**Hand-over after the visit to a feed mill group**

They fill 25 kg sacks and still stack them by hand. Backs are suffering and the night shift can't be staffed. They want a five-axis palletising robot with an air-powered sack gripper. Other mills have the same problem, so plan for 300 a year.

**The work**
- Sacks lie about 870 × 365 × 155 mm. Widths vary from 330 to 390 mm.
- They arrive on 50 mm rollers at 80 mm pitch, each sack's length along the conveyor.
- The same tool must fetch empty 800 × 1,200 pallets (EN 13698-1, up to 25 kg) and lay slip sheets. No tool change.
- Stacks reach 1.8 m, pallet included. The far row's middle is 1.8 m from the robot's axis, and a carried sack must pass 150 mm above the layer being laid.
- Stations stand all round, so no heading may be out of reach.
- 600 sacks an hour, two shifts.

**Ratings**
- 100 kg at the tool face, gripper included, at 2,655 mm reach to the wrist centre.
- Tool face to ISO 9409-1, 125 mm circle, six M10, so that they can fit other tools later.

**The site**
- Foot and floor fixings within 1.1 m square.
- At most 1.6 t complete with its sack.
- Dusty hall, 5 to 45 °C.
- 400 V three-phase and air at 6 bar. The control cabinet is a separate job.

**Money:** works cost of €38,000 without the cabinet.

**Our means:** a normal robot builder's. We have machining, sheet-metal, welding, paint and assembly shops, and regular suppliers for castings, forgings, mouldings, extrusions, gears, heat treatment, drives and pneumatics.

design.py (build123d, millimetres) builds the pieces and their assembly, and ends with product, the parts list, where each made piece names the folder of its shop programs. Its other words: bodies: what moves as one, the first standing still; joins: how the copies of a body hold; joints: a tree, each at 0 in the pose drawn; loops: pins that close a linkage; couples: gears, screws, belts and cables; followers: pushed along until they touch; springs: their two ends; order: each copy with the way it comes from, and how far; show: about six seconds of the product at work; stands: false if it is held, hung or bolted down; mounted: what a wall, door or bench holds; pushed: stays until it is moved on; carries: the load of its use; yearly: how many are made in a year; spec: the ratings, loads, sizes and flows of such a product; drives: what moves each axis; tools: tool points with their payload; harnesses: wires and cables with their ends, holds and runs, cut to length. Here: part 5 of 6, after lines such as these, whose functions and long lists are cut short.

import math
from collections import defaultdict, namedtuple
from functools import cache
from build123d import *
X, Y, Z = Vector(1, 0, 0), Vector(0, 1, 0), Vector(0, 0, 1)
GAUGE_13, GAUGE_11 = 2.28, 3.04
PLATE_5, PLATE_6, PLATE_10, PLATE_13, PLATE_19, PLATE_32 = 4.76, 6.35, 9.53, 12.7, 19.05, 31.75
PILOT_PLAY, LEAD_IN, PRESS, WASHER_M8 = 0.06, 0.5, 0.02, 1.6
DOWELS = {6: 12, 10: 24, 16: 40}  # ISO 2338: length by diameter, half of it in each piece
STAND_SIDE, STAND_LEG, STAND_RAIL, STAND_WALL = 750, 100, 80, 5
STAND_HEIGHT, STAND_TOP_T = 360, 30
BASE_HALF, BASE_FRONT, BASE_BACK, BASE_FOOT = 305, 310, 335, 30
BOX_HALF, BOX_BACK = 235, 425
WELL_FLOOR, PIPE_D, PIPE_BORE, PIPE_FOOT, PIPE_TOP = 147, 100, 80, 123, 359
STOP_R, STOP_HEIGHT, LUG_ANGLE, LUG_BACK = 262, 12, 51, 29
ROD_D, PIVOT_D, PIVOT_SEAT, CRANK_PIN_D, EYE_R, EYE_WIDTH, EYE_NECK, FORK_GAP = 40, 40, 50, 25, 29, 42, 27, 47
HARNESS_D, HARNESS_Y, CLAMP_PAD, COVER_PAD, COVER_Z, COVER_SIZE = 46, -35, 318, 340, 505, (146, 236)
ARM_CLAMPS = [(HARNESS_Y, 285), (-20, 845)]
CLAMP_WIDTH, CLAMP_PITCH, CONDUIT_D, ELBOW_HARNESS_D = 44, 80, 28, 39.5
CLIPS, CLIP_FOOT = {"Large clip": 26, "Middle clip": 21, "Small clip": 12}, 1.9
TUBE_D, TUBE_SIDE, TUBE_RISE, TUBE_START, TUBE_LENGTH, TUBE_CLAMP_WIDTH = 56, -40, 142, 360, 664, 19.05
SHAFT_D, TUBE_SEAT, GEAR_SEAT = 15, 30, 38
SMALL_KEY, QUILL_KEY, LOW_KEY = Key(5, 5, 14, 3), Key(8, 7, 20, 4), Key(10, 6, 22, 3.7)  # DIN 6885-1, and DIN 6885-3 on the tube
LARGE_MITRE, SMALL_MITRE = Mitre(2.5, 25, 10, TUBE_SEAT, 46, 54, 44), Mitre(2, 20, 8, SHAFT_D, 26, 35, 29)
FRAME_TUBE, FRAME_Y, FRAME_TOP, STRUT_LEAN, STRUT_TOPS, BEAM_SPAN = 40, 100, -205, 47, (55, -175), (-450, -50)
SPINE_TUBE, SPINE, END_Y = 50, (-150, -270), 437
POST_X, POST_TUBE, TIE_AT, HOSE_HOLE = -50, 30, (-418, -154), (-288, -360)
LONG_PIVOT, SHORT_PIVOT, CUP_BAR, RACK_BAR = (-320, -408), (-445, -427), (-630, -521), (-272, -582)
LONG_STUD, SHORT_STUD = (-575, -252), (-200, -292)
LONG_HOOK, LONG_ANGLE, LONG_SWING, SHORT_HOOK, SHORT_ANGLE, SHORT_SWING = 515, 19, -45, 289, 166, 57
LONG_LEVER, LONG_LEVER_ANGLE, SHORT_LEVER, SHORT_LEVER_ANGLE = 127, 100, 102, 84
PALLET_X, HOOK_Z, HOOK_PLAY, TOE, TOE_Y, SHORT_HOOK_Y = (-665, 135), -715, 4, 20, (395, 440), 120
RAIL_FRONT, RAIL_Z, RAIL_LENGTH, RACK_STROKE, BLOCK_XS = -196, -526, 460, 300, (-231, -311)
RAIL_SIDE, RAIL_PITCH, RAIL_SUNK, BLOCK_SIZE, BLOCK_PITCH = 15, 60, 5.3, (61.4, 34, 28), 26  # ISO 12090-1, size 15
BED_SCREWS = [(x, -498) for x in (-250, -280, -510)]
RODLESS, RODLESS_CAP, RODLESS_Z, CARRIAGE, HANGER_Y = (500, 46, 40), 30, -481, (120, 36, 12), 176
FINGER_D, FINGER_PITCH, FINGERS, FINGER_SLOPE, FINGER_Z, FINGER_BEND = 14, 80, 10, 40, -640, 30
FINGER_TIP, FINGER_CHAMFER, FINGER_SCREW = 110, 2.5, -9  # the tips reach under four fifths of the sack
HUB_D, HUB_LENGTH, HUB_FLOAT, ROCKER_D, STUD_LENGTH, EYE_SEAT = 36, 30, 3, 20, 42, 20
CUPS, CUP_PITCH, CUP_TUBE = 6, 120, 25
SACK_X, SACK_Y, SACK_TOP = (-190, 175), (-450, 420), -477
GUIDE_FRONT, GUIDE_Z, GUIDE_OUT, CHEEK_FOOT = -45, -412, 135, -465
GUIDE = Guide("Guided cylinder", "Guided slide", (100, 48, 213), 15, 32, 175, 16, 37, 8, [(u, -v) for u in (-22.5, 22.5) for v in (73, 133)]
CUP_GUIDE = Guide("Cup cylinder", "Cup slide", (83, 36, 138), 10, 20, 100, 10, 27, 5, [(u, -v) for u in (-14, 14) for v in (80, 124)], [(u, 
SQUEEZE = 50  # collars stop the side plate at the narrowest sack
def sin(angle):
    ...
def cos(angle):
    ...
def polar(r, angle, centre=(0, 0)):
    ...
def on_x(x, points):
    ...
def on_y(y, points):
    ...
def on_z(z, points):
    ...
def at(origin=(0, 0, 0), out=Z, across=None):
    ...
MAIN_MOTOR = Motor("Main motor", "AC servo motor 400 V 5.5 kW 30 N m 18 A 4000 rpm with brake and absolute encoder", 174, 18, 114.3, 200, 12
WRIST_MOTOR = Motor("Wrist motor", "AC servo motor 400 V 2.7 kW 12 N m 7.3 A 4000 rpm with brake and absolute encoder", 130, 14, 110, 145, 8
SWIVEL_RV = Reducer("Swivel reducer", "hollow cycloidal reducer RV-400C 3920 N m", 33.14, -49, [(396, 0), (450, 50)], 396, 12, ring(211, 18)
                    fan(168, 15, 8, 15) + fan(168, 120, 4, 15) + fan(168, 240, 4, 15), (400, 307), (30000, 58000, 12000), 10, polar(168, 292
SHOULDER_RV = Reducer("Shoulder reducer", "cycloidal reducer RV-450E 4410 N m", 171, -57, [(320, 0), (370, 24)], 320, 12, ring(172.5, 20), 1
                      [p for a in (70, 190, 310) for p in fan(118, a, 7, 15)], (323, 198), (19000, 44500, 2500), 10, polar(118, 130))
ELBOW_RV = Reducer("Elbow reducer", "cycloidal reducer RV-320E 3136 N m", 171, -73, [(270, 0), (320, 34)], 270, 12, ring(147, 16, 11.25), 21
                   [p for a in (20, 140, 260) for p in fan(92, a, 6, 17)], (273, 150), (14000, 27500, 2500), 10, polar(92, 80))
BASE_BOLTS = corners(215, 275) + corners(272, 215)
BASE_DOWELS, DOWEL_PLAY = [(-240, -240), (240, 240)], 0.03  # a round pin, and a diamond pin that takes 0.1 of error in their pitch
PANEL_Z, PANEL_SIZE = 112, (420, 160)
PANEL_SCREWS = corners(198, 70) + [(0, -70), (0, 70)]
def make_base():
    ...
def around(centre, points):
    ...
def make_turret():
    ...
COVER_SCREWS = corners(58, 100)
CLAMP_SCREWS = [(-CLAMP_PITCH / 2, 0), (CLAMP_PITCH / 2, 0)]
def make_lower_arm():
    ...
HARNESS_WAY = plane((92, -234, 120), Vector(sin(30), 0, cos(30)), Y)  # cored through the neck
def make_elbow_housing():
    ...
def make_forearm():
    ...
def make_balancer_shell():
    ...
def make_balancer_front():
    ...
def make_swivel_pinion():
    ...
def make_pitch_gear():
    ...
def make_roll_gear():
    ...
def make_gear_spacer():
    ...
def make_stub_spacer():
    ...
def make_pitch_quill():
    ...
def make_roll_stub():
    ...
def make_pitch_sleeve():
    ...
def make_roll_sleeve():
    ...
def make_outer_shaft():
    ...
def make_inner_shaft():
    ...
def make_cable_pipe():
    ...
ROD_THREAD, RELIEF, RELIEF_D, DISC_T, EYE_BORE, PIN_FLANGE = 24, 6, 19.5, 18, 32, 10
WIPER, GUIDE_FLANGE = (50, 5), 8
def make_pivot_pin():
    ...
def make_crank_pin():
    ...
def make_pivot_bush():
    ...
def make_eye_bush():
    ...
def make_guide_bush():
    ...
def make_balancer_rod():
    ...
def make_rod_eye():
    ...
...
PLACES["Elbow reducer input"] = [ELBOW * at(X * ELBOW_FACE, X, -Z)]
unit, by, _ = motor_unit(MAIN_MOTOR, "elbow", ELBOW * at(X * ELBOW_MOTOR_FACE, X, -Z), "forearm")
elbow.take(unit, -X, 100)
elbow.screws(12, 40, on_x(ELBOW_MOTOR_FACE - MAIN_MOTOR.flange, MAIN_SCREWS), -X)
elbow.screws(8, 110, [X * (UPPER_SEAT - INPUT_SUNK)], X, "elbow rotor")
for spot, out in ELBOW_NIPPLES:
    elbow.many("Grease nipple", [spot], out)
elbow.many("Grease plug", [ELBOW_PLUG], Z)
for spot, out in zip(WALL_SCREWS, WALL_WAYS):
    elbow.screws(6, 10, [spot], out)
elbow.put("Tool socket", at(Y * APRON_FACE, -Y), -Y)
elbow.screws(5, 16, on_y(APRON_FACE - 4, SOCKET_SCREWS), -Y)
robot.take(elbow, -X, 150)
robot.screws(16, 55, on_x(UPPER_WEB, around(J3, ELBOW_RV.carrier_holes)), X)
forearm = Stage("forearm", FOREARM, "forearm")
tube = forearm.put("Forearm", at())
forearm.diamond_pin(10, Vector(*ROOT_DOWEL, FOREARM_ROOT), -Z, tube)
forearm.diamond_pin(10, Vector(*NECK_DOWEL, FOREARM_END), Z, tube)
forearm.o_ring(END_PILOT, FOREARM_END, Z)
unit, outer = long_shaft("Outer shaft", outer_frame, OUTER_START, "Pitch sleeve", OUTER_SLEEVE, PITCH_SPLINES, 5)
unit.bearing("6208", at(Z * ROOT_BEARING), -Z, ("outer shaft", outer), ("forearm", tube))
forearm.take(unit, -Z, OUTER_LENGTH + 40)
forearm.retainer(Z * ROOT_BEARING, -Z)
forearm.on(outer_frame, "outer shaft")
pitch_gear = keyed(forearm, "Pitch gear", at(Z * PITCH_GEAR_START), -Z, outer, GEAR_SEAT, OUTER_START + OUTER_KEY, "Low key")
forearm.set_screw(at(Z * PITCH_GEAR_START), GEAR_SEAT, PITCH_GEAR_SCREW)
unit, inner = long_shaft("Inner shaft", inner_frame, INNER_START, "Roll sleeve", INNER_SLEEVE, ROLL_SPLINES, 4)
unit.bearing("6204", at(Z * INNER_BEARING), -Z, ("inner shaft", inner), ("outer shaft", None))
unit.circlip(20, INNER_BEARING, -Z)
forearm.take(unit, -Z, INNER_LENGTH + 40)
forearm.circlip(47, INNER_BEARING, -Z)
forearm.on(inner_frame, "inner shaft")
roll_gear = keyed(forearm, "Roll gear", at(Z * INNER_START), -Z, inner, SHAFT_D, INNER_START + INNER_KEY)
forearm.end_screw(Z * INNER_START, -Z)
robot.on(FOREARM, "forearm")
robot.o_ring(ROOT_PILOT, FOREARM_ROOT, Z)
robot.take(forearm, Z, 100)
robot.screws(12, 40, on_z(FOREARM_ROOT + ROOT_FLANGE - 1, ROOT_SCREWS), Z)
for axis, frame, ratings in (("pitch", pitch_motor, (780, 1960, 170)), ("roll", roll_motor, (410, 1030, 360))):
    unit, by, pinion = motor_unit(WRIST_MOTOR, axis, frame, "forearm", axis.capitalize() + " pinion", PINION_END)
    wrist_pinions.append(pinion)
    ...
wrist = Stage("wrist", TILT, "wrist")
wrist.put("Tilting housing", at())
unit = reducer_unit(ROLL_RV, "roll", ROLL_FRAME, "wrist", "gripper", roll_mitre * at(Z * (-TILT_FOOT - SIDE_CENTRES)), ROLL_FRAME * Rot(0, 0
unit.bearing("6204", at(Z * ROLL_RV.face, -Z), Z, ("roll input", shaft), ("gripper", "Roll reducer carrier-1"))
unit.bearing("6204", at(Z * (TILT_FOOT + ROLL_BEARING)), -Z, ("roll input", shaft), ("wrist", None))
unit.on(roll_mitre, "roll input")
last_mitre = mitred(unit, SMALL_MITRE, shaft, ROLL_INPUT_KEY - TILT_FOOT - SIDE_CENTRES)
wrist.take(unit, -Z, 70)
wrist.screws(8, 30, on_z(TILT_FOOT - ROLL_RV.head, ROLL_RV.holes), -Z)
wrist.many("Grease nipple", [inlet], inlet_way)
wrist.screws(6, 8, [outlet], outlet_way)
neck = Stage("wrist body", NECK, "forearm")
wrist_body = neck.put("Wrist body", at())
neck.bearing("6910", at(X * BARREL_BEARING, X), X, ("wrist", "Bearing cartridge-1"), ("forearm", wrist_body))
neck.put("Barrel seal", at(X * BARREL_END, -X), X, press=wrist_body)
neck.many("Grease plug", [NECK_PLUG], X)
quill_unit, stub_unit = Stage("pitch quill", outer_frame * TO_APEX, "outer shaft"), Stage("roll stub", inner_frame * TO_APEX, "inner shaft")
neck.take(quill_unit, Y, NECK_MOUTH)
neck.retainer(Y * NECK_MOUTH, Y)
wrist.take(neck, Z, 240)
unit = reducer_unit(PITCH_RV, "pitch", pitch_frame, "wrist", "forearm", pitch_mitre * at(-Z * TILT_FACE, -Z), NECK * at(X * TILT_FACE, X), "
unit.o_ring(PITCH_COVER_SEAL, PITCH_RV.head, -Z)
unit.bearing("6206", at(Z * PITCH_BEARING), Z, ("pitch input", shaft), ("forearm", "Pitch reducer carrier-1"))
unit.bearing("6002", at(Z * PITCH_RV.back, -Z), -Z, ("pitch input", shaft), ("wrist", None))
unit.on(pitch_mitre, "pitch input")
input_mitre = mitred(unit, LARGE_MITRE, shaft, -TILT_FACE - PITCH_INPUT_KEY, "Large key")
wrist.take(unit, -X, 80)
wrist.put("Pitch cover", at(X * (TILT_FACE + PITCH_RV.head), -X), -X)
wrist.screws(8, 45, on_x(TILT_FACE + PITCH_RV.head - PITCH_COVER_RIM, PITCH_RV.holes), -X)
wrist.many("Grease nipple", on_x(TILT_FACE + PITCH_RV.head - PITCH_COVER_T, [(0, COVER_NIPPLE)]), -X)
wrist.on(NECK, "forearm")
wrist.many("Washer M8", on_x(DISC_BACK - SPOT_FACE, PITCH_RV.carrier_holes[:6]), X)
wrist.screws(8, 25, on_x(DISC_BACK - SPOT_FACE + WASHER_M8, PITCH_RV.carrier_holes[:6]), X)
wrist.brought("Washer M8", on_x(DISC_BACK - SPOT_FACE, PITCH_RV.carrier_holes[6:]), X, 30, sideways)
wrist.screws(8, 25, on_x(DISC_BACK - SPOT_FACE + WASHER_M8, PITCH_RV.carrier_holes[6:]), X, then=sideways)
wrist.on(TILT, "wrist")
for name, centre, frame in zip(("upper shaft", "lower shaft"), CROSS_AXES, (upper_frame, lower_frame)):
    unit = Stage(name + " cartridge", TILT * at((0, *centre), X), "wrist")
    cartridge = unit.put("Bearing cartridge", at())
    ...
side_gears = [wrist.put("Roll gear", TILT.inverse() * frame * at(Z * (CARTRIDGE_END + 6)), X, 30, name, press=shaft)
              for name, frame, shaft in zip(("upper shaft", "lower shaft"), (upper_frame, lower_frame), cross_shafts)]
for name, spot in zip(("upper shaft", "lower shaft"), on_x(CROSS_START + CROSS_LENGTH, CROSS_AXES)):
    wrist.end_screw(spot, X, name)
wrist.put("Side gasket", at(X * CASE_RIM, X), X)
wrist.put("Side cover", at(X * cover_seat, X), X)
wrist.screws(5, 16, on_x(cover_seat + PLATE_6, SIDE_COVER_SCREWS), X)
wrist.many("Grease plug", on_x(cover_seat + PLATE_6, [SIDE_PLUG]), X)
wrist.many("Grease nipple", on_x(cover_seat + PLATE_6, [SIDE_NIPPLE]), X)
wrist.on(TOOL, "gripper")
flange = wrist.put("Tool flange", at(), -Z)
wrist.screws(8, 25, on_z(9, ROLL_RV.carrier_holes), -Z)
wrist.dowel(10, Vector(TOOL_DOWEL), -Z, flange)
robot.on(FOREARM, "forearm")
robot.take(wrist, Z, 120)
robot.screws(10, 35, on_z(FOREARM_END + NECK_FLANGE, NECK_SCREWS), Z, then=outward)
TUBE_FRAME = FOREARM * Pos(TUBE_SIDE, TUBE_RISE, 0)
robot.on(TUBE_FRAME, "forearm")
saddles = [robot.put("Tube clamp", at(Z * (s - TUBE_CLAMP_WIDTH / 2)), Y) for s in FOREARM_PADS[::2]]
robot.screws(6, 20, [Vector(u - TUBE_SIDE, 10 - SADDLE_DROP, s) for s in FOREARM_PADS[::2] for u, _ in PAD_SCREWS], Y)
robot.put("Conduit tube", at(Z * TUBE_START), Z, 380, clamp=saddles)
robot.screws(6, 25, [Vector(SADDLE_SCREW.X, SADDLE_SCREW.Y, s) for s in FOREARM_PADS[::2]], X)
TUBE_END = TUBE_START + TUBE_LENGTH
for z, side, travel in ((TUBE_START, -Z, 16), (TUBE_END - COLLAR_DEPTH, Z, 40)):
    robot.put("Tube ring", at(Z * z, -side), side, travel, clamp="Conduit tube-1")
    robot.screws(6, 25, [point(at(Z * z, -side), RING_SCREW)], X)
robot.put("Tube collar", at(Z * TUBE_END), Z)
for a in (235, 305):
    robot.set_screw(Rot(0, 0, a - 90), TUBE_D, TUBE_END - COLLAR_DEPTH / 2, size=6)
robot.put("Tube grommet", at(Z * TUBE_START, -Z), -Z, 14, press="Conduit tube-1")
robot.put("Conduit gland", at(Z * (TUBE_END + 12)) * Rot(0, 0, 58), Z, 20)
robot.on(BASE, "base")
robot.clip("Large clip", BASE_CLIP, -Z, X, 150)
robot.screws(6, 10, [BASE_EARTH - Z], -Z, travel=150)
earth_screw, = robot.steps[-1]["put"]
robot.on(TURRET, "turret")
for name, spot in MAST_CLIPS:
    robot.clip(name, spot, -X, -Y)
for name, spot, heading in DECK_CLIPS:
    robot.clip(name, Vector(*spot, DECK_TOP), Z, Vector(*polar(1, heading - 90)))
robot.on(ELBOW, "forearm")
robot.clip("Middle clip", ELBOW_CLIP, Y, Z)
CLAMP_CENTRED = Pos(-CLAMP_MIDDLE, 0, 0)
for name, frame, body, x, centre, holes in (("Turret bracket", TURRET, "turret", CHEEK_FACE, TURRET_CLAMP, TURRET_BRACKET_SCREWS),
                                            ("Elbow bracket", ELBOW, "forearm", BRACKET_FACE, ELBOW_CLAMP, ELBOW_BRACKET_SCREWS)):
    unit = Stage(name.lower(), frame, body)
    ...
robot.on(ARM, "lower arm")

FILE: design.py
for centre in ARM_CLAMPS:
    robot.put("Harness clamp", at((CLAMP_PAD, *centre), X) * CLAMP_CENTRED, X)
    robot.screws(6, 12, on_x(CLAMP_PAD + GAUGE_13, around(centre, CLAMP_SCREWS)), X)
robot.put("Arm cover", at((COVER_PAD, HARNESS_Y, COVER_Z), X), X)
robot.screws(8, 16, on_x(COVER_PAD + GAUGE_11, around((HARNESS_Y, COVER_Z), COVER_SCREWS)), X)

# ---------------------------------------------------------------- The connector panel is wired and shut, and the arm is set on its stand
PANEL_FRAME = BASE * at((0, BOX_BACK + PLATE_5, PANEL_Z), Y, -X)
panel = Stage("connector panel", PANEL_FRAME, "base")
panel.put("Connector panel", at(-Z * PLATE_5))
panel.many("Power socket", on_z(0, [POWER_SOCKET.at]), Z)
panel.many("Panel socket", on_z(0, [SIGNAL_SOCKET.at]), Z)
panel.screws(4, 8, on_z(4, INSERT_SCREWS), Z)
panel.many("Air inlet", on_z(0, [PANEL_AIR]), Z)
panel.put("Battery box", at((*BATTERY_AT, 0)), Z, 70)
panel.many("Cell", on_z(3, around(BATTERY_AT, CELLS)), Z, 70)
panel.put("Battery lid", at((*BATTERY_AT, 3)), Z)
panel.screws(4, 12, on_z(7, around(BATTERY_AT, BATTERY_SCREWS)), Z)
robot.on(BASE, "base")
robot.take(panel, Y, 80)
robot.screws(6, 12, [Vector(u, BOX_BACK + PLATE_5, PANEL_Z + v) for u, v in PANEL_SCREWS], Y)
stand, leg_at = Stage("stand", Location(), "base"), (STAND_SIDE - STAND_LEG) / 2
top = stand.put("Stand top", at(Z * (STAND_HEIGHT - STAND_TOP_T)))
legs = [stand.put("Stand leg", Rot(0, 0, a) * at((-leg_at, -leg_at, PLATE_19)), -Z, weld=top) for a in range(0, 360, 90)]
for k, leg in enumerate(legs):
    stand.put("Stand rail", Rot(0, 0, 90 * k) * at((-RAIL.length / 2, -leg_at - STAND_WALL, STAND_HEIGHT - STAND_TOP_T - STAND_RAIL / 2), X), -Z, 330, weld=[top, leg, legs[(k + 1) % 4]])
for k, leg in enumerate(legs):
    stand.put("Stand foot", Rot(0, 0, 90 * k) * at((-leg_at, -leg_at, 0)), -Z, weld=leg)
round_pin, diamond_pin = on_z(STAND_HEIGHT, BASE_DOWELS)
stand.dowel(16, round_pin, Z, top)
stand.put("Diamond pin", at(diamond_pin - Z * DOWELS[16] / 2, Z, (diamond_pin - round_pin).normalized()), Z, DOWELS[16], press=top)
robot.take(stand, -Z, 60)
robot.brought("Washer M20", on_z(BASE_FOOT, BASE_BOLTS), Z, 190, outward)
robot.screws(20, 60, on_z(BASE_FOOT + 3, BASE_BOLTS), Z, travel=250, then=outward)


# ---------------------------------------------------------------- Gripper
def side_view(y, centre=(0, 0), angle=0):
    """A frame in the gripper's side view at y: X and Y lie as the gripper's X and Z, and Z points to -Y."""
    return at((centre[0], y, centre[1]), -Y) * Rot(0, 0, angle)


def upright(y, side, thickness, centre=(0, 0), angle=0):
    """Places a plate that lies against y and reaches toward that side."""
    return side_view(y + thickness * (side > 0), centre, angle)


gripper = Stage("gripper", TOOL, "gripper")
top = gripper.put("Top plate", at(-Z * TOP_PLATE_T))
lean, beams, cheeks, end_plates = Vector(sin(STRUT_LEAN), 0, cos(STRUT_LEAN)), [], [], []
for side in (-1, 1):
    struts = [gripper.put("Strut", at(Vector(x, side * FRAME_Y, -TOP_PLATE_T) - lean * STRUT_LENGTH, lean, Y.cross(lean)), -Z, weld=top) for x in STRUT_TOPS]
    beams.append(gripper.put("Beam", at((BEAM_SPAN[0], side * FRAME_Y, FRAME_TOP - FRAME_TUBE / 2), X), -Z, weld=struts))
    gripper.put("Strut post", at((POST_X, side * FRAME_Y, -TOP_PLATE_T), -Z), Y * side, weld=[top, struts[0]])
spine = gripper.put("Spine", side_view(END_Y, SPINE), -Z, weld=beams)
for side, beam in zip((-1, 1), beams):
    cheeks.append(gripper.put("Gripper cheek", upright(side * (CHEEK_Y - PLATE_5), side, PLATE_5), Y * side, 330, weld=[beam, spine]))
    gripper.put("Front hanger", upright(side * HANGER_Y, side, PLATE_5), -Z, weld=spine)
    end_plates.append(gripper.put("End plate", upright(side * END_Y, side, PLATE_6), Y * side, weld=spine))
tie = gripper.put("Tie tube", side_view(TIE_HALF, TIE_AT), Y, 2 * TIE_HALF, weld=cheeks)
unit = Stage("cross tube", TOOL, "gripper")
tube = unit.put("Cross tube", side_view(END_Y, LONG_STUD), weld=end_plates)
unit.put("Cup hanger", upright(CUP_GUIDE.size[1] / 2, 1, PLATE_5), Y, END_Y, weld=tube)
for side in (-1, 1):
    unit.put("Rear hanger", upright(side * HANGER_Y, side, PLATE_5), Y * side, END_Y - HANGER_Y + 5, weld=tube)
gripper.take(unit, -X, 120)
gripper.put("Fixed plate", at((FIXED_BACK, 0, CHEEK_FOOT - FIXED_FOLD.legs[0] - FIXED_FOLD.radius - GAUGE_13), X, Z), -Z, 200, weld=cheeks + end_plates)
# Each pivoted cylinder: its name, the joint that it drives, its face and side of the near end plate, its stud and its rod's pin.
CYLINDERS = [("long hook cylinder", "long hooks", -END_Y - PLATE_6, -1, LONG_STUD, polar(LONG_LEVER, LONG_LEVER_ANGLE, LONG_PIVOT)),
             ("short hook cylinder", "short hooks", -END_Y, 1, SHORT_STUD, polar(SHORT_LEVER, SHORT_LEVER_ANGLE, SHORT_PIVOT))]
for _, _, y, side, stud, _ in CYLINDERS:
    gripper.put("Cylinder stud", at((stud[0], y, stud[1]), Y * side), Y * side, 10, weld=end_plates[0])

gripper.put("Centring spigot", at(), Z, press=top)
for side, end_plate, cheek in zip((-1, 1), end_plates, cheeks):
    for x, z in (LONG_PIVOT, SHORT_PIVOT):
        gripper.put("Shaft bush", at((x, side * (END_Y + PLATE_6), z), Y * side), Y * side, press=end_plate)
    gripper.put("Hose bushing", at(*on_y(side * CHEEK_Y, [HOSE_HOLE]), Y * side), Y * side, 20, press=cheek)
    gripper.put(f"Tube plug {TIE_TUBE.width}", at(*on_y(side * TIE_HALF, [TIE_AT]), Y * side), Y * side, 20, press=tie)


def guided(g, name, place, out):
    """A guided cylinder with its slide so far out."""
    return [gripper.copy(g.name, place), gripper.copy(g.slide, place * Pos(Z * out), name)]


def rod_screws(name, place):
    gripper.screws(6, 8, [point(place, spot) for spot in slide_cuts(GUIDE)[1].spots], way(place, Y), name)


def end_switches(name, cylinder, spots, out, along):
    """A motion's two switches, at these spots of its cylinder's slot."""
    place = TOOL.inverse() * place_of(cylinder)
    SWITCHES[name] = [gripper.put("Slot switch", place * at(spot, out, along), way(place, out), 10, clamp=cylinder) for spot in spots]


def guide_switches(name, g, cylinder, side, strokes):
    """They see the piston when the slide is so far out."""
    end_switches(name, cylinder, [Vector(g.size[0] / 2 - SLOT_INSET, side * g.size[1] / 2, out + SWITCH[0] / 2 - g.size[2]) for out in strokes], Y * side, -Z)


SWITCHES = {}
for side in (-1, 1):
    place = at((RAIL_FRONT, side * RODLESS_Y, RODLESS_Z), -Y * side)
    gripper.step(rack_drive := [gripper.copy("Rack cylinder", place), gripper.copy("Rack carriage", place * Pos(X * (CARRIAGE_X - RAIL_FRONT)), "finger rack")], -Z, 180)
    gripper.screws(5, 12, on_y(side * HANGER_Y, around((RAIL_FRONT, RODLESS_Z), sum(END_CAP_SCREWS, []))), -Y * side)
end_switches("finger rack", "Rack cylinder-1", [Vector(CARRIAGE_X - RAIL_FRONT - back, -RODLESS[1] / 2, 0) for back in (0, RACK_STROKE)], -Y, X)
PLATE_X = GUIDE_FRONT + GUIDE_OUT + GUIDE.plate + BLOCK_LENGTH
for side in (-1, 1):
    place = at((GUIDE_FRONT, side * GUIDE_Y, GUIDE_Z), X, Z)
    by, collar = guided(GUIDE, "side plate", place, GUIDE_OUT), gripper.copy("Stroke collar", place * Pos(Z * SQUEEZE), "side plate")
    JOINS.append([collar, by[1], "press"])
    gripper.step([*by, collar], X, 260)
    gripper.screws(8, 16, [Vector(GUIDE_FRONT + v, side * (CHEEK_Y - PLATE_5), GUIDE_Z + u) for u, v in GUIDE.screws], -Y * side, then=lambda spot: X * 400)
    rod_screws("side plate", place * Pos(Z * GUIDE_OUT))
    gripper.put("Plate block", at((PLATE_X - BLOCK_LENGTH, side * GUIDE_Y, GUIDE_Z), X, Z), X, body="side plate")
gripper.put("Moving plate", at((PLATE_X + PLATE_5, 0, GUIDE_Z + MOVING_EDGE), -X, -Z), X, body="side plate")
gripper.screws(8, 100, [Vector(PLATE_X + PLATE_5, y + v, GUIDE_Z + u) for y in (-GUIDE_Y, GUIDE_Y) for u, v in GUIDE.plate_screws], X, "side plate")
place = at((PLATE_X + PLATE_5, 0, GUIDE_Z + MOVING_EDGE), X, -Z)
gripper.put("Edge strip", place, X, body="side plate")
gripper.screws(4, 8, [point(place, spot) for spot in on_z(GAUGE_11, STRIP_SCREWS)], X, "side plate")
slide("side plate", "gripper", "side plate", TOOL * Pos(GUIDE_FRONT, GUIDE_Y, GUIDE_Z), X, [-SQUEEZE, GUIDE.stroke - GUIDE_OUT])
guide_switches("side plate", GUIDE, "Guided cylinder-1", 1, (GUIDE.stroke, GUIDE_OUT))
drive("side plate", by, 720, 960, 300)
top_x = SPINE[0] + SPINE_TUBE / 2 + GUIDE.size[1] / 2
top_frame = at((top_x, 0, SPINE[1] + GUIDE.screws[0][1]), -Z, -Y)
top_out = top_frame.position.Z - GUIDE.plate - PLATE_10 - SACK_TOP
gripper.step(by := guided(GUIDE, "top clamp", top_frame, top_out), X, 100)
gripper.screws(8, 16, [Vector(SPINE[0] + SPINE_TUBE / 2 - SPINE_BAR.wall, u, SPINE[1]) for u, _ in GUIDE.screws[::2]], -X, travel=130, then=lambda spot: -Z * 420)
rod_screws("top clamp", top_frame * Pos(Z * top_out))
guide_switches("top clamp", GUIDE, by[0], -1, (0, top_out))
gripper.put("Top pad", at((top_x, 0, SACK_TOP)), -Z, 160, "top clamp")
gripper.many("Pad screw", [Vector(top_x + v, u, SACK_TOP) for u, v in GUIDE.plate_screws], -Z, body="top clamp")
slide("top clamp", "gripper", "top clamp", TOOL * Pos(top_x, 0, SPINE[1]), -Z, [-top_out, GUIDE.stroke - top_out])
drive("top clamp", by, 120, 160, 300)  # at the regulator's 2 bar

# The cups go down 41 past the fingers to take a slip sheet.
cup_frame = at(*on_y(0, [CUP_GUIDE_AT]), -Z)
gripper.step(by := guided(CUP_GUIDE, "cup lift", cup_frame, 0), -X, 120)
gripper.screws(5, 12, on_y(CUP_GUIDE.size[1] / 2 + PLATE_5, HANGER_SCREWS), Y)
guide_switches("cup lift", CUP_GUIDE, by[0], 1, (CUP_GUIDE.stroke, 0))
unit = Stage("cup bar", TOOL, "cup lift")
bar = unit.put("Cup bar", side_view(CUP_HALF, CUP_BAR))
unit.put("Cup pad", at((CUP_BAR[0], 0, CUP_PAD_Z)), Z, weld=bar)
for side in (-1, 1):
    unit.put("Cup bar cap", upright(side * CUP_HALF, side, GAUGE_11, CUP_BAR), Y * side, weld=bar)
unit.many("Suction cup", [Vector(CUP_BAR[0], y, CUP_BAR[1] - CUP_TUBE / 2) for y in CUP_YS], -Z)
unit.many("Vacuum fitting", [Vector(CUP_BAR[0], VACUUM_Y, CUP_PAD_Z)], Z)
gripper.take(unit, -Z, 100)
gripper.screws(5, 12, on_z(CUP_PAD_Z, around((CUP_BAR[0], 0), CUP_GUIDE.plate_screws)), -Z, "cup lift")
slide("cup lift", "gripper", "cup lift", TOOL * cup_frame, Z, [0, CUP_GUIDE.stroke])
drive("cup lift", by, 105, 140, 300)

# The fingers draw out level from under the sack, which the fixed plate strips off: it drops by their thickness.
# At 1.3 g of lift, a load of 400 N and the top clamp put 2.3 kN on a front block, a fifth of its rating, and no force on the air.
for side in (-1, 1):
    unit = Stage(f"{'near' if side < 0 else 'far'} rail", TOOL, "gripper")
    place = at((RAIL_FRONT, side * RAIL_Y, RAIL_Z), -Y * side)
    unit.put("Rail bed", upright(side * RAIL_Y, side, PLATE_13))
    unit.put("Ball rail", place, -Y * side)
    unit.screws(4, 20, [point(place, spot) for spot in on_z(RAIL_SIDE - RAIL_SUNK, RAIL_SCREWS)], -Y * side)
    unit.step([unit.copy("Rail block", place * Pos(X * (x - RAIL_FRONT)), "finger rack") for x in BLOCK_XS], X, 150)
    gripper.take(unit, -Z, 160)
    gripper.many("Bed screw", on_y(side * (END_Y + PLATE_6), BED_SCREWS), Y * side)  # button heads, over which the short hooks' arms pass
rack = Stage("finger rack", TOOL, "finger rack")
rack.put("Finger bar", side_view(RACK_HALF, RACK_BAR, -FINGER_SLOPE))
for side in (-1, 1):
    rack.put("Rack driver", upright(side * DRIVER_Y, side, PLATE_10), Y * side, RACK_HALF - DRIVER_Y + 5)
    rack.set_screw(side_view(side * (DRIVER_Y + PLATE_10 / 2), RACK_BAR, -90 - FINGER_SLOPE), BAR_SIZE[0], 0, travel=20)
    rack.put("Rack arm", upright(side * RACK_ARM_Y, -side, PLATE_19), Y * side, 30)
    rack.set_screw(side_view(side * (RACK_ARM_Y - PLATE_19 / 2), RACK_BAR, -90 - FINGER_SLOPE), BAR_SIZE[0], 0, size=6, travel=20)
places = [side_view(y, RACK_BAR, -FINGER_SLOPE) for y in FINGER_YS]
for place in places:
    rack.put("Finger", place, way(place, X))
rack.screws(6, 20, [point(place, (FINGER_SCREW, BAR_SIZE[1] / 2, 0)) for place in places], way(places[0], Y))
gripper.take(rack, -Z, 200)
for side in (-1, 1):
    gripper.screws(4, 25, on_y(side * (RACK_ARM_Y - PLATE_19), ARM_SCREWS), -Y * side, "finger rack")
    gripper.many("Driver screw", on_y(side * CARRIAGE_FACE, around((CARRIAGE_X, RODLESS_Z), CARRIAGE_SCREWS)), Y * side, body="finger rack")
slide("finger rack", "gripper", "finger rack", TOOL * Pos(BLOCK_XS[0], RAIL_Y - RAIL_SIDE / 2, RAIL_Z), X, [-RACK_STROKE, 0])
drive("finger rack", rack_drive, 440, 590, 600)

# The hooks are welded aside; their shafts go through them and are pinned. They are shut at the end of their cylinders' stroke, and a pallet's weight keeps them so.
HUBS = defaultdict(list)
unit = Stage("short hooks", TOOL, "short hooks")
arms = []
for y in HOOK_YS:
    place = side_view(y, SHORT_PIVOT, SHORT_ANGLE)
    if arms:
        bar = unit.put("Hook bar", place * Pos(X * SHORT_HOOK), Y, weld=arms[0])
        for side in (-1, 1):
            unit.put("Short hook", upright(side * SHORT_HOOK_Y, side, PLATE_6, SHORT_PIVOT, -SHORT_SWING) * Pos(-Vector(SHORT_PIVOT)), Y, 620, weld=bar)
    arms.append(unit.put("Short hook arm", place * at(X * HOOK_ROOT, X, Z * -math.copysign(1, y)), Y if arms else None, weld=[bar] if arms else []))
    hub = unit.put("Hook hub", place, -way(place, X), weld=arms[-1])
    HUBS["short hooks"] += [hub] * (y < 0)  # the far hub needs no pin, as the bar ties it
gripper.take(unit, -X, 300)
for name, pivot, angle, swing in (("short hooks", SHORT_PIVOT, SHORT_ANGLE, [-2, SHORT_SWING]), ("long hooks", LONG_PIVOT, LONG_ANGLE, [LONG_SWING, 1])):
    unit = Stage(name + ", inner hub", TOOL, name)
    HUBS[name].append(hub := unit.put("Hub", side_view(-INNER_HUB_Y, pivot, angle)))
    if pivot == SHORT_PIVOT:
        unit.put("Lever", upright(HUB_LENGTH / 2 - INNER_HUB_Y, 1, PLATE_10, pivot, SHORT_LEVER_ANGLE), Y, weld=hub)
    unit.put("Hub washer", side_view(-INNER_HUB_Y - HUB_LENGTH / 2, pivot), -Y)
    gripper.take(unit, Y, 100)
    shaft = gripper.put("Rocker shaft", side_view(ROCKER_HALF, pivot, angle), Y, 2 * ROCKER_HALF, name)
    hinge(name, "gripper", name, TOOL * side_view(0, pivot), range=swing)
    for side, y in zip((-1, 1), HOOK_YS if pivot == LONG_PIVOT else ()):
        unit = Stage(f"{name}, {'near' if side < 0 else 'far'}", TOOL * side_view(y, pivot, angle), name)
        HUBS[name].append(hub := unit.put("Hook hub", at()))
        tube = unit.put("Long hook arm", at(X * HOOK_ROOT, X), X, weld=hub)
        if side < 0:
            unit.put("Lever", at(Z * HUB_LENGTH / 2) * Rot(0, 0, LONG_LEVER_ANGLE - angle), Z, weld=hub)
        unit.on(TOOL * side_view(0, pivot, -LONG_SWING) * Pos(-Vector(pivot)) * side_view(0).inverse(), name)
        hook = unit.put("Hook", side_view(y + PLATE_6 / 2), X, weld=tube)
        unit.put("Hook toe", at(Z * (HOOK_Z - PLATE_6 * (side > 0)), Z * side), -Z, weld=hook)
        gripper.take(unit, Y * side, 110)
    for side in (-1, 1):
        gripper.put(f"Tube plug {ROCKER_D}", at((pivot[0], side * ROCKER_HALF, pivot[1]), Y * side), Y * side, body=name, press=shaft)
    for hub in HUBS[name]:
        place = TOOL.inverse() * place_of(hub)
        up = way(place, Y) * math.copysign(1, way(place, Y).Z)
        gripper.put("Spring pin", place * at(out=Y), up, 40, name, press=[hub, shaft])
for name, joint, y, side, stud, pin in CYLINDERS:
    reach, middle = Vector(pin) - Vector(stud), y + side * (STUD_LENGTH + EYE_SEAT / 2)
    angle = math.degrees(math.atan2(reach.Y, reach.X))
    place = side_view(middle, stud, angle) * Rot(0 if joint == "long hooks" else 180, 0, 0)
    by = [gripper.copy("Cylinder", place, name), gripper.copy("Cylinder rod", place * Pos(X * reach.length), name + " rod")]
    caps = [gripper.copy(f"Cylinder {end} cap", place * Pos(X * x), name) for end, x in zip(("rear", "front"), CAP_PLACES)]
    JOINS.extend([cap, by[0], "press"] for cap in caps)  # the caps come screwed to the barrel
    SWITCHES[joint] = [gripper.copy("Band switch", place * spot, name) for spot in BAND_PLACES]
    bands = [gripper.copy("Switch band", place * spot, name) for spot in BAND_PLACES]
    JOINS.extend([band, held, "clamp"] for band, switch in zip(bands, SWITCHES[joint]) for held in (by[0], switch))
    gripper.step(by + caps, Y * side, 40)
    gripper.step(SWITCHES[joint], way(place, Y), 10)
    gripper.steps.append({"put": bands, "in_place": "opened"})
    gripper.step([gripper.copy("Flow control", place * at(CAP_PORT.spots[0] + X * x, Y, Z * side), name) for x in CAP_PLACES], way(place, Y), 10)
    gripper.many("Shoulder screw", on_y(y + side * STUD_LENGTH, [stud]), Y * side, 36)
    gripper.many("Shoulder screw", on_y(y + side * STUD_LENGTH, [pin]), Y * side, 36, joint)
    gripper.many("Lock nut", on_y(y + side * (STUD_LENGTH - PLATE_10), [pin]), -Y * side, 12, joint)
    hinge(name, "gripper", name, TOOL * place)
    slide(name + " rod", name, name + " rod", TOOL * place * Pos(X * 100), X, [CYLINDER_CLOSED - reach.length, CYLINDER_CLOSED + CYLINDER_STROKE - reach.length])
    LOOPS.append({"between": [name + " rod", joint], "at": point(TOOL * place, X * reach.length), "axis": way(TOOL, Y)})
    drive(joint, by, *((55, 85) if joint == "long hooks" else (45, 60)), 90)
spot = point(TOOL.inverse() * place_of("Strut-2"), STRUT_CLIP)
gripper.rivet_nuts(6, [spot], -Y, "Strut-2")
gripper.clip("Large clip", spot, -Y, lean)
# If the supply fails, the check valve keeps the air in the cylinders, and its monitor stops the robot by the terminal's IO-Link line.
# The controller waits for each motion's end switch before the arm moves, and lowers the cups only with the short hooks open and the rack forward.
unit = Stage("valves", TOOL * side_view(-CHEEK_Y, VALVES_AT), "gripper")
unit.put("Valve block", at())
for name, spot in zip(("Clamp regulator", "Inlet check valve"), MODULE_PORTS.spots):
    unit.many(name, [spot], Y)
gripper.take(unit, -Y, 40)
gripper.screws(5, 12, on_y(-CHEEK_Y - VALVE_FOOT, around(VALVES_AT, VALVE_SCREWS)), -Y)
gripper.screws(6, 8, on_y(-CHEEK_Y, CHEEK_SCREWS), -Y)
JUNCTION = Vector(SPINE[0], JUNCTION_Y, SPINE[1] + SPINE_TUBE / 2)
gripper.rivet_nuts(5, [JUNCTION + Y * u for u in (-54, 54)], Z, spine)
gripper.put("Junction box", at(JUNCTION), Z)
gripper.screws(5, 12, [JUNCTION + Vector(0, u, 4) for u in (-54, 54)], Z)
SENSOR = Vector(SPINE[0] + SPINE_TUBE / 2, SENSOR_Y, SPINE[1])
gripper.rivet_nuts(4, [SENSOR + Y * u for u in (-12, 12)], X, spine)
gripper.put("Sack sensor", at(SENSOR, X), X)
gripper.screws(4, 20, [SENSOR + Vector(12, u, 0) for u in (-12, 12)], X)
robot.on(TOOL, "gripper")
robot.take(gripper, -Z, 60)
robot.screws(10, 30, on_z(-TOP_PLATE_T, TOOL_SCREWS), -Z, then=lambda spot: X * 300)
robot.put("Sack", at((sum(SACK_X) / 2, 0, (SACK_TOP + FINGER_Z + FINGER_D / 2) / 2)), -Y, 900)

# ================================================================ Wiring
# The controller's cabinet is left out. It feeds and fuses the base's two sockets, and its two-channel stop circuit cuts motor and brake power.
#   The power socket has 40 A contacts (1 to 12) for the main motors and 16 A ones for the rest; its frame earths the base, and each motor has an earth core.
#   Motor power, 400 V three-phase from the amplifiers, at 1.65 N m an ampere: 18 A to each main motor on 4 mm2, 7.3 A to each wrist motor on 1.5 mm2, as loose cores that bear twist.
#   A motor gives its rated torque up to half its top speed, and its rated power from there on.
#   Brakes, 90 V DC from the brake outputs: 0.5 A each, on a pair beside the motor's cores.
#   Encoders, 5 V and a serial pair from the axis card: 0.3 A each; 6 V from the four cells, through two splices to all five, keeps their counts.
#   Each encoder cable's screen has a drain wire, from the encoder's frame pin (7) to a pin of its own (21 to 25), which the controller earths.
#   Tool, 24 V 1 A and IO-Link from the I/O card to the junction box's hub, which reads twelve end switches and the sack sensor and feeds the valve terminal; air at 6 bar in an 8 mm hose.
def end(copy, by, spot, out, **more):
    return {"on": copy, "by": by, "at": point(place_of(copy), spot), "out": way(place_of(copy), out), **more}


def held(copy, spot, along):
    return {"by": copy, "at": point(place_of(copy), spot), "along": way(place_of(copy), along)}


def clipped(piece, number):
    return held(f"{piece}-{number}", Vector(CLIPS[piece] / 2 + 9, 0, CLIPS[piece] / 2 + 2), Y)


def breakout(frame, spot, along):
    return {"at": point(frame, spot), "along": way(frame, Vector(along).normalized())}


def led(frame, *spots):
    return [point(frame, spot) for spot in spots]


def sleeved(*via):
    return {"via": list(via), "cover": "sleeve"}


def hose(start, finish, d=6):
    return {"kind": "PU hose", "d": d, "from": start, "to": finish}


TOOL_CORES = [("+24V", "brown", 1), ("Sack", "white", 0.1), ("GND tool", "blue", 1), ("IO-Link", "black", 0.1)]  # pins 1 to 4 of an IO-Link port, IEC 61131-9
IN_CLAMP = Vector(CLAMP_MIDDLE, 0, HARNESS_D / 2)
SLEEVE, ELBOW_SLEEVE, CONDUIT = "grey conduit 35", "grey conduit 30", "grey conduit 19"

ends = {"power": end("Power socket-1", "heavy-duty 37", -Z * 14, -Z, row=Z, amps=40, fitted_in_place=True, keyed="coding pins"),
        "signal": end("Panel socket-1", "heavy-duty 40", -Z * 14, -Z, row=Z, amps=10, fitted_in_place=True, keyed="coding pins"),
        "jackets": {"by": "strip", **breakout(BASE, (8, 265, 108), Y)},
        "plus": {"by": "splice", **breakout(BASE, (-45, 300, 135), -X)}, "minus": {"by": "splice", **breakout(BASE, (-45, 300, 80), -X)},
        "air": end("Air inlet-1", "fitting", -Z * 16, -Z),
        "earth": end(earth_screw, "ring M6", -Z, way(at(out=-Z), Y), row=-Z),
        "cells": end("Battery box-1", "lead", (0, 0, -62), -Z),
        "tool": end("Tool socket-1", "M12 4", (-16, 0, 0), -Z, keyed="four pins"), "tool air": end("Tool socket-1", "fitting", (16, 0, 0), -Z)}
cables = [hose("air", "tool air", 8), {"kind": "4x0.34 robot cable", "d": 5.5, "from": "signal", "to": "tool", "cores": [[net, str(31 + k), str(k + 1), colour, amps] for k, (net, colour, amps) in enumerate(TOOL_CORES)]}]
wires = [["+6V", "cells.1", "plus.1", "AWG22 red", 0.01], ["GND cells", "cells.2", "minus.1", "AWG22 black", 0.01], ["PE", "power.37", "earth.1", "4 mm2 green-yellow"]]
for n, (m, number) in enumerate([(MAIN_MOTOR, 1), (MAIN_MOTOR, 2), (MAIN_MOTOR, 3), (WRIST_MOTOR, 1), (WRIST_MOTOR, 2)], 1):
    power, encoder, out = motor_sockets(m)
    ends[f"m{n}"] = end(f"{m.name} brake-{number}", "M23 6", power, out, keyed="labelled, and cut to length")
    ends[f"e{n}"] = end(f"{m.name} encoder-{number}", "M12 8", encoder, out, keyed="labelled, and cut to length")
    size, amps = (4, 18) if m is MAIN_MOTOR else (1.5, 7.3)
    cores = [(f"U{n}", size, "brown", amps), (f"V{n}", size, "black", amps), (f"W{n}", size, "grey", amps), ("PE", size, "green-yellow", 0), (f"BK{n}+", 0.75, "red", 0.5), (f"BK{n}-", 0.75, "white", 0.5)]
    wires += [[net, f"power.{4 * n - 3 + k if k < 4 else 15 + 2 * n + k}", f"m{n}.{k + 1}", f"{mm2} mm2 {colour} PTFE flex 600 V", a] for k, (net, mm2, colour, a) in enumerate(cores)]
    cores = [(f"+5V J{n}", f"signal.{4 * n - 3}", "red", 0.3), (f"GND J{n}", f"signal.{4 * n - 2}", "black", 0.3), (f"REQ{n}+", f"signal.{4 * n - 1}", "green", 0.02),
             (f"REQ{n}-", f"signal.{4 * n}", "yellow", 0.02), ("+6V", "plus.1", "pink", 0.001), ("GND cells", "minus.1", "grey", 0.001),
             (f"Screen J{n}", f"signal.{20 + n}", "clear", 0)]
    cables.append({"kind": "6x0.34 screened twisted-pair robot cable", "d": 6, "from": "jackets", "to": f"e{n}",
                   "cores": [[net, str(7 * n - 6 + k), str(k + 1), colour, a] for k, (net, _, colour, a) in enumerate(cores)]})
    wires += [[net, source, f"jackets.{7 * n - 6 + k}", f"0.34 mm2 {colour}", a] for k, (net, source, colour, a) in enumerate(cores)]
ARM_HARNESS = {
    "name": "Arm", "after": "Conduit gland-1", "ends": ends, "cables": cables, "wires": wires,
    "holds": {**{name: {**clipped(piece, number), "after": f"{piece}-{number}"} for piece, names in (
                  ("Large clip", ["base", "mast"]), ("Middle clip", ["drop", "deck", "housing"]), ("Small clip", ["swivel", "branch", "shoulder"])) for number, name in enumerate(names, 1)},
              **{name: {**held(f"Harness clamp-{k}", IN_CLAMP, Y), "after": after} for k, (name, after) in enumerate(
                  [("cheek", "@turret bracket"), ("arm foot", "Harness clamp-2"), ("arm head", "Harness clamp-3")], 1)},
              "elbow": {**held("Elbow clamp-1", Vector(CLAMP_MIDDLE, 0, ELBOW_HARNESS_D / 2), Y), "after": "@elbow bracket"},
              "motors": breakout(ELBOW, (-95, -130, 115), (-0.1, 1, 0))},
    "runs": [sleeved("power", 250, "base"), ["signal", 145, "jackets", 92, "base"], ["power", 230, "earth"], ["air", 325, "base"], ["jackets", 80, "plus"], ["jackets", 80, "minus"], ["cells", 290, "base"],
             # The loom rises 670 along the swivel's axis: half a turn twists it by 270 degrees a metre.
             {"via": ["base", 905, *led(BASE, (0, 100, 88), (0, 25, 95), (0, 0, 220), (-6, 0, 400), (-18, 0, 700)), "mast"], "cover": "grey sleeve"},
             {"via": ["mast", 290, *led(TURRET, (-20, -20, 880), (-19, -73, 905), (-18, -126, 880)), "drop", 550, *led(TURRET, (-18, -145, 600), (-8, -122, 480), (35, -50, 402)), "deck"], "cover": "grey sleeve"},
             sleeved("mast", 205, *led(TURRET, (-17, 48, 880)), "swivel"),
             sleeved("mast", 185, *led(TURRET, (-17, -48, 870)), "branch", 470, *led(TURRET, (-18, -90, 600), (-35, -55, 440)), "shoulder"),
             {"via": ["deck", 340, *led(TURRET, (190, -20, 412), (275, -5, 432), (328, -48, 468)), "cheek"], "cover": "grey sleeve"},
             sleeved("swivel", 415, *led(TURRET, (-30, 130, 680), (-120, 235, 595)), "m1"), ["swivel", 370, *led(TURRET, (-35, 120, 700), (-120, 205, 640)), "e1"],
             sleeved("shoulder", 345, *led(TURRET, (-95, -172, 412), (-175, -280, 432)), "m2"), ["shoulder", 390, *led(TURRET, (-105, -165, 408), (-225, -285, 440)), "e2"],
             {"via": ["cheek", 640, *led(TURRET, (385, -195, 510), (440, -235, 700)), "arm foot"], "cover": SLEEVE},
             {"via": ["arm foot", 572, *led(ARM, (314, HARNESS_Y, 410), (314, HARNESS_Y, 620)), "arm head"], "cover": SLEEVE},
             {"via": ["arm head", 900, *led(ARM, (352, 75, 990)), *led(ELBOW, (335, 135, -10), (250, 50, 190)), "elbow"], "cover": ELBOW_SLEEVE},
             {"via": ["elbow", 390, *led(ELBOW, (160, -240, 245), *(HARNESS_WAY.offset(s).origin for s in (70, 0, -55))), "housing"], "cover": "grey sleeve"},
             ["housing", 205, *led(ELBOW, (-80, -215, 25)), "tool"], ["housing", 345, *led(ELBOW, (-85, -215, 20), (-20, -180, -15)), "tool air"], sleeved("housing", 205, *led(ELBOW, (-80, -225, 68)), "motors"),
             sleeved("motors", 183, *led(ELBOW, (-70, -40, 135)), "m4"), ["motors", 253, *led(ELBOW, (-70, 0, 140)), "e4"],
             sleeved("motors", 221, *led(ELBOW, (-185, -45, 125)), "m5"), ["motors", 277, *led(ELBOW, (-175, 10, 130)), "e5"],
             sleeved("housing", 255, *led(ELBOW, (-150, -245, 25)), "m3"), ["housing", 305, *led(ELBOW, (-185, -235, 25)), "e3"]]}

# A loop of conduit behind the wrist pays out as the gripper turns
TOOL_HARNESS = {
    "name": "Tool lines",
    "ends": {"hood": end("Tool socket-1", "fitting", TOOL_PORT, -X), "box": end("Junction box-1", "fitting", Z * JUNCTION_TOP, Z)},
    "holds": {"tube": breakout(TUBE_FRAME, Z * (TUBE_START + 120), Z), "gland": held("Conduit gland-1", GLAND_OUTLET.offset(30).origin, GLAND_OUTLET.z_dir), "strut": clipped("Large clip", 3)},
    "cables": [hose("hood", "box", 8), {"kind": "4x0.34 robot cable", "d": 5.5, "from": "hood", "to": "box", "amps": 1}],
    "runs": [{"via": ["hood", 830, *led(ELBOW, (-200, -320, 0), (-285, -315, 120), (-220, -285, 300), (-100, -270, 365)), *led(TUBE_FRAME, Z * TUBE_START), "tube"], "cover": CONDUIT},
             ["tube", 606, *led(TUBE_FRAME, *(Z * (TUBE_END - back) for back in (400, 250, 100, 20, -14))), "gland"],
             {"via": ["gland", 1680, *led(TILT, (-165, 50, 262), (-225, 5, 185), (-235, -10, 60), (-250, 40, -40), (-320, 130, -70), (-375, 215, 0), (-350, 225, 110), (-260, 165, 125), (-185, 85, 40),
                                           (-160, 0, -110), (-140, -50, -235)),
                      *led(TOOL, (-135, -110, -125), (-195, -140, -145)), "strut"], "cover": CONDUIT},
             {"via": ["strut", 350, *led(TOOL, (-275, -172, -42), (-190, -210, -48)), "box"], "cover": CONDUIT}]}


def line(name, start, finish, length, *spots, wire=False, **more):
    """One hose or cable on the gripper."""
    cable = {"kind": "4x0.25 cable", "d": 4.5, "from": "start", "to": "finish", "amps": 0.5} if wire else hose("start", "finish")
    return {"name": name, "ends": {"start": start, "finish": finish}, "cables": [cable], "runs": [{"via": ["start", length, *led(TOOL, *spots), "finish"], "cover": "grey sleeve"}], **more}


def switch_lead(motion, which, length, *spots, tied=None):
    """tied: where along the cross tube a cable tie holds it, and its length from there on."""
    (sockets, out), switch = INPUTS[motion], SWITCHES[motion][which]
    ends = {"hub": end("Junction box-1", "M8 3", sockets[which], out, keyed="labelled"), "switch": end(switch, "lead", *((BAND_LEAD, Y) if "hooks" in motion else (SWITCH_LEAD, Z)))}
    return {"name": f"{motion.capitalize()} switch {which + 1}", "ends": ends, "cables": [{"kind": "3x0.14 robot cable", "d": 3, "from": "hub", "to": "switch", "amps": 0.02}],
            "holds": {"tie": {"tie": "Cross tube-1", **breakout(TOOL, *on_y(tied[0], [polar(CROSS_TUBE.width / 2 + 1.6, -40 * which, LONG_STUD)]), Y)}} if tied else {},
            "runs": [["hub", length, *led(TOOL, *spots), *(["tie", tied[1]] if tied else []), "switch"]]}


def valve(station, port):
    return end("Valve block-1", "fitting", VALVE_PORTS[station][port], Z)


def throttle(number):
    return end(f"Flow control-{number}", "fitting", (6.5, 0, 8), X)


def guide_port(which, number, out=X, g=GUIDE):
    return end(f"{g.name}-{number}", "fitting", guide_ports(g)[which == "rear"] + (out - X) * 6, out)


def rack_port(which, number):
    out = -Y if number == 1 else Y
    return end(f"Rack cylinder-{number}", "fitting", RODLESS_PORTS[which] + out * (RODLESS[1] / 2 + 2), out)


HARNESSES = [
    ARM_HARNESS, TOOL_HARNESS,
    line("Valve air", end("Junction box-1", "fitting", (-25, 28, 22), -X), end("Inlet check valve-1", "fitting", Z * 30, Z), 180, (-228, -192, -205), (-245, -170, -172)),
    line("Valve signal", end("Junction box-1", "mould", (-25, 6, 22), -X), end("Valve block-1", "M12 4", VALVE_SOCKET, Y), 210, (-245, -208, -205), (-275, -175, -165), wire=True),
    line("Sack sensor", end("Junction box-1", "mould", (25, 0, 20), X), end("Sack sensor-1", "lead", (-17, -20, 6), -X), 520, (-80, -180, -250), (-82, -120, -262), (-62, 0, -265), (-84, 120, -270), wire=True),
    line("Vacuum", valve("ejector", 0), end("Vacuum fitting-1", "fitting", Z * 18, Z), 505, (-345, -265, -325), (-520, -262, -320), (-615, -260, -390)),
    line("Cups out", valve("cup lift", 1), guide_port("rear", 1, Y, CUP_GUIDE), 470, (-345, -240, -290), (-540, -140, -350)),
    line("Cups in", valve("cup lift", 0), guide_port("front", 1, Y, CUP_GUIDE), 510, (-345, -240, -306), (-500, -165, -360), (-570, -100, -450)),
    line("Near rack out", valve("finger rack", 3), rack_port(0, 1), 300, (-272, -290, -330), (-228, -235, -395)),
    line("Near rack in", valve("finger rack", 2), rack_port(1, 1), 280, (-275, -272, -335), (-232, -215, -385)),
    line("Far rack out", valve("finger rack", 1), rack_port(0, 2), 660, (-284, -252, -338), (-284, -190, -364), (-284, -122, -360), (-284, 122, -360), (-245, 200, -380)),
    line("Far rack in", valve("finger rack", 0), rack_port(1, 2), 615, (-290, -236, -348), (-294, -190, -370), (-292, -122, -360), (-292, 122, -360), (-260, 190, -385)),
    line("Long hooks out", valve("long hooks", 1), throttle(1), 440, (-330, -290, -235), (-480, -400, -210)),
    line("Long hooks in", valve("long hooks", 0), throttle(2), 355, (-310, -310, -255)),
    line("Short hooks out", valve("short hooks", 1), throttle(3), 210, (-247, -285, -245)),
    line("Short hooks in", valve("short hooks", 0), throttle(4), 265, (-305, -300, -290)),
    line("Near plate out", valve("side plate", 0), guide_port("rear", 1, Y), 170, (-238, -232, -352)),
    line("Near plate in", valve("side plate", 1), guide_port("front", 1, Y), 282, (-190, -250, -335), (-95, -235, -352)),
    line("Far plate out", valve("side plate", 2), guide_port("rear", 2), 782, (-190, -255, -318), (-100, -190, -305), (-80, -110, -290), (-58, 0, -290), (-85, 125, -300), (-150, 155, -312), (-220, 155, -298)),
    line("Far plate in", valve("side plate", 3), guide_port("front", 2), 662, (-195, -270, -310), (-92, -200, -295), (-78, -110, -278), (-56, 0, -278), (-78, 115, -282)),
    line("Top clamp out", valve("top clamp", 1), guide_port("rear", 3, Z), 385, (-170, -235, -318), (-108, -190, -300), (-101, -95, -280), after="@valves"),
    line("Top clamp in", valve("top clamp", 0), guide_port("front", 3), 305, (-170, -235, -332), (-108, -190, -318), (-101, -120, -316)),
    switch_lead("long hooks", 0, 445, (-215, -335, -195), (-430, -440, -170)),
    switch_lead("long hooks", 1, 400, (-190, -360, -195), (-370, -460, -180)),
    switch_lead("short hooks", 0, 210, (-195, -325, -222), (-265, -350, -215)),
    switch_lead("short hooks", 1, 325, (-180, -345, -215), (-320, -360, -205)),
    switch_lead("finger rack", 0, 355, (-300, -275, -250), (-310, -270, -350), (-290, -215, -400)),
    switch_lead("finger rack", 1, 400, (-350, -240, -245), (-510, -285, -258), tied=(-245, 230)),
    switch_lead("cup lift", 0, 410, (-360, -225, -228), (-520, -170, -248), tied=(-120, 270)),
    switch_lead("cup lift", 1, 420, (-360, -205, -232), (-520, -145, -256), tied=(-90, 145)),
    switch_lead("side plate", 0, 220, (-62, -245, -270), (-72, -225, -365)),
    switch_lead("side plate", 1, 245, (-68, -235, -265), (-110, -240, -365)),
    switch_lead("top clamp", 0, 255, (-45, -170, -205), (-25, -90, -180), (-45, -40, -145)),
    switch_lead("top clamp", 1, 220, (-50, -165, -222), (-28, -100, -232), (-42, -45, -242))]


def copies(name, piece):
    return [place * piece for place in PLACES[name]]


if __name__ == "__main__":
    assembly = Compound(children=[
        PLACES["Stand top"][0] * make_stand_top(),  # Stand top-1
        *copies("Stand leg", make_stand_leg()),  # Stand leg
        *copies("Stand rail", make_stand_rail()),  # Stand rail
        *copies("Stand foot", make_stand_foot()),  # Stand foot
        PLACES["Base"][0] * make_base(),  # Base-1
        *copies("Large clip", make_cable_clip(CLIPS["Large clip"])),  # Large clip
        *copies("Washer M20", make_round(0, [(37, 3)], [(21, 3)])),  # Washer M20
        PLACES["Cable pipe"][0] * make_cable_pipe(),  # Cable pipe-1
        *copies("Pipe bushing", make_pipe_bushing()),  # Pipe bushing
        PLACES["Stop block"][0] * make_stop_block(),  # Stop block-1
        *copies("Stop rod", make_stop_rod()),  # Stop rod
        *copies("Stop pad", make_stop_pad()),  # Stop pad
        PLACES["Bearing 6826 inner"][0] * make_bearing_ring("6826", False),  # Bearing 6826 inner-1
        PLACES["Bearing 6826 outer"][0] * make_bearing_ring("6826", True),  # Bearing 6826 outer-1
        *copies("Grease plug", make_socket_head(-6, [(10, 0), (14, 3)], 5)),  # Grease plug

        PLACES["Connector panel"][0] * make_connector_panel(),  # Connector panel-1
        PLACES["Power socket"][0] * make_panel_socket(POWER_SOCKET),  # Power socket-1
        PLACES["Panel socket"][0] * make_panel_socket(SIGNAL_SOCKET),  # Panel socket-1
        PLACES["Air inlet"][0] * make_hex_fitting(-16, [(16, 0), (14, 18)], 6, 19, 6),  # Air inlet-1
        PLACES["Battery box"][0] * make_battery_box(),  # Battery box-1
        *copies("Cell", make_round(-61.5, [(34.2, -1.5), (9.5, 0)])),  # Cell
        PLACES["Battery lid"][0] * make_battery_lid(),  # Battery lid-1
        PLACES["Swivel reducer case"][0] * make_reducer_case(SWIVEL_RV),  # Swivel reducer case-1
        PLACES["Swivel reducer carrier"][0] * make_reducer_carrier(SWIVEL_RV),  # Swivel reducer carrier-1
        PLACES["Swivel reducer input"][0] * make_reducer_input(SWIVEL_RV),  # Swivel reducer input-1
        PLACES["Turret"][0] * make_turret(),  # Turret-1
        PLACES["Boss cap"][0] * make_round(-10, [(41.2, 0), (44, 2)]),  # Boss cap-1
        PLACES["Pipe seal"][0] * make_round(0, [(125.3, 12)], [(PIPE_D, 3), (PIPE_D + 8, 12)]),  # Pipe seal-1
        *copies("Input seal", make_round(0, [(72.3, 10)], [(55, 3), (61, 10)])),  # Input seal
        PLACES["Barrel seal"][0] * make_round(0, [(72.3, 8)], [(50, 3), (56, 8)]),  # Barrel seal-1
        PLACES["Rod wiper"][0] * make_round(0, [(WIPER[0] + 0.3, WIPER[1])], [(ROD_D + 3, 3), (ROD_D, WIPER[1])]),  # Rod wiper-1
        *copies("Washer M16", make_round(0, [(28, 2.5)], [(17, 2.5)])),  # Washer M16
        *copies("Main motor", make_motor(MAIN_MOTOR)),  # Main motor
        *copies("Main motor rotor", make_motor_rotor(MAIN_MOTOR)),  # Main motor rotor
        *copies("Main motor brake", make_motor_brake(MAIN_MOTOR)),  # Main motor brake
        *copies("Main motor encoder", make_motor_encoder(MAIN_MOTOR)),  # Main motor encoder
        PLACES["Swivel pinion"][0] * make_swivel_pinion(),  # Swivel pinion-1
        *copies("End washer", make_end_washer()),  # End washer
        PLACES["Shoulder reducer case"][0] * make_reducer_case(SHOULDER_RV),  # Shoulder reducer case-1
        PLACES["Shoulder reducer carrier"][0] * make_reducer_carrier(SHOULDER_RV),  # Shoulder reducer carrier-1
        PLACES["Shoulder reducer input"][0] * make_reducer_input(SHOULDER_RV),  # Shoulder reducer input-1
        *copies("Middle clip", make_cable_clip(CLIPS["Middle clip"])),  # Middle clip
        *copies("Small clip", make_cable_clip(CLIPS["Small clip"])),  # Small clip
        PLACES["Stop buffer"][0] * make_round(-16, [(10, 0), (64, STOP_HEIGHT)]),  # Stop buffer-1
        *copies("Small buffer", make_round(-13, [(8, 0), (40, STOP_HEIGHT)])),  # Small buffer
        *copies("Grease nipple", make_hex_fitting(-5, [(6, 3), (4.5, 6), (6.5, 10)], 1.5, 7, 3)),  # Grease nipple
        PLACES["Lower arm"][0] * make_lower_arm(),  # Lower arm-1
        PLACES["Balancer front"][0] * make_balancer_front(),  # Balancer front-1
        PLACES["Guide bush"][0] * make_guide_bush(),  # Guide bush-1
        PLACES["Balancer rod"][0] * make_balancer_rod(),  # Balancer rod-1
        PLACES["Balancer spring"][0] * make_balancer_spring(),  # Balancer spring-1
        PLACES["Inner spring"][0] * make_inner_spring(),  # Inner spring-1
        PLACES["Spring disc"][0] * make_spring_disc(),  # Spring disc-1
        PLACES["Rod nut"][0] * make_hex_fitting(0, [(34, 21)], ROD_THREAD, 36, 18),  # Rod nut-1
        PLACES["Rod eye"][0] * make_rod_eye(),  # Rod eye-1
        PLACES["Eye bush"][0] * make_eye_bush(),  # Eye bush-1
        PLACES["Balancer shell"][0] * make_balancer_shell(),  # Balancer shell-1
        PLACES["Balancer lid"][0] * make_balancer_lid(),  # Balancer lid-1
        *copies("Pivot bush", make_pivot_bush()),  # Pivot bush
        *copies("Pivot pin", make_pivot_pin()),  # Pivot pin
        *copies("Pin nipple", make_hex_fitting(-5.5, [(10, 3), (4.5, 6), (6.5, 10)], 1.5, 11, 3)),  # Pin nipple
        PLACES["Crank pin"][0] * make_crank_pin(),  # Crank pin-1
        PLACES["Elbow housing"][0] * make_elbow_housing(),  # Elbow housing-1
        PLACES["Elbow reducer case"][0] * make_reducer_case(ELBOW_RV),  # Elbow reducer case-1
        PLACES["Elbow reducer carrier"][0] * make_reducer_carrier(ELBOW_RV),  # Elbow reducer carrier-1
        PLACES["Elbow reducer input"][0] * make_reducer_input(ELBOW_RV),  # Elbow reducer input-1
        PLACES["Tool socket"][0] * make_tool_socket(),  # Tool socket-1
        PLACES["Forearm"][0] * make_forearm(),  # Forearm-1
        PLACES["Outer shaft"][0] * make_outer_shaft(),  # Outer shaft-1
        PLACES["Pitch sleeve"][0] * make_pitch_sleeve(),  # Pitch sleeve-1
        PLACES["Roll sleeve"][0] * make_roll_sleeve(),  # Roll sleeve-1
        PLACES["Set screw M4x6"][0] * make_socket_head(-6, [(4, 0)], 2),  # Set screw M4x6-1
        PLACES["Pitch quill"][0] * make_pitch_quill(),  # Pitch quill-1
        PLACES["Roll stub"][0] * make_roll_stub(),  # Roll stub-1
        PLACES["Bearing 6207 inner"][0] * make_bearing_ring("6207", False),  # Bearing 6207 inner-1
        PLACES["Bearing 6207 outer"][0] * make_bearing_ring("6207", True),  # Bearing 6207 outer-1
        *copies("Bearing 6208 inner", make_bearing_ring("6208", False)),  # Bearing 6208 inner
        *copies("Bearing 6208 outer", make_bearing_ring("6208", True)),  # Bearing 6208 outer
        PLACES["Bearing 6902 inner"][0] * make_bearing_ring("6902", False),  # Bearing 6902 inner-1
        PLACES["Bearing 6902 outer"][0] * make_bearing_ring("6902", True),  # Bearing 6902 outer-1
        *copies("Bearing 6204 inner", make_bearing_ring("6204", False)),  # Bearing 6204 inner
        *copies("Bearing 6204 outer", make_bearing_ring("6204", True)),  # Bearing 6204 outer
        PLACES["Bearing 6206 inner"][0] * make_bearing_ring("6206", False),  # Bearing 6206 inner-1
        PLACES["Bearing 6206 outer"][0] * make_bearing_ring("6206", True),  # Bearing 6206 outer-1
        *copies("Circlip 15", make_circlip(15)),  # Circlip 15
        PLACES["Circlip 20"][0] * make_circlip(20),  # Circlip 20-1
        PLACES["Circlip 28"][0] * make_circlip(28),  # Circlip 28-1
        PLACES["Circlip 40"][0] * make_circlip(40),  # Circlip 40-1
        PLACES["Circlip 47"][0] * make_circlip(47),  # Circlip 47-1
        *copies("Shim 15", make_shim(SHAFT_D)),  # Shim 15
        *copies("Shim 30", make_shim(TUBE_SEAT)),  # Shim 30
        PLACES["Needle bearing"][0] * make_round(0, [(21 + 2 * PRESS, 12)], [(SHAFT_D + 0.04, 12)]),  # Needle bearing-1
        *copies("Key", make_key(SMALL_KEY)),  # Key
        PLACES["Large key"][0] * make_key(QUILL_KEY),  # Large key-1
        PLACES["Quill key"][0] * make_key(QUILL_KEY, 4),  # Quill key-1
        PLACES["Low key"][0] * make_key(LOW_KEY),  # Low key-1
        *copies("Large mitre gear", make_mitre_gear(LARGE_MITRE)),  # Large mitre gear
        *copies("Set screw M5x8", make_socket_head(-8, [(5, 0)], 2.5)),  # Set screw M5x8
        *copies("Bearing retainer", make_bearing_retainer()),  # Bearing retainer
        PLACES["Pitch gear"][0] * make_pitch_gear(),  # Pitch gear-1
        PLACES["Inner shaft"][0] * make_inner_shaft(),  # Inner shaft-1
        *copies("Small mitre gear", make_mitre_gear(SMALL_MITRE)),  # Small mitre gear
        *copies("Set screw M5x5", make_socket_head(-5, [(5, 0)], 2.5)),  # Set screw M5x5
        *copies("Gear spacer", make_gear_spacer()),  # Gear spacer
        PLACES["Stub spacer"][0] * make_stub_spacer(),  # Stub spacer-1
        *copies("Roll gear", make_roll_gear()),  # Roll gear
        *copies("Large washer M6", make_round(0, [(18, 1.6)], [(6.4, 1.6)])),  # Large washer M6
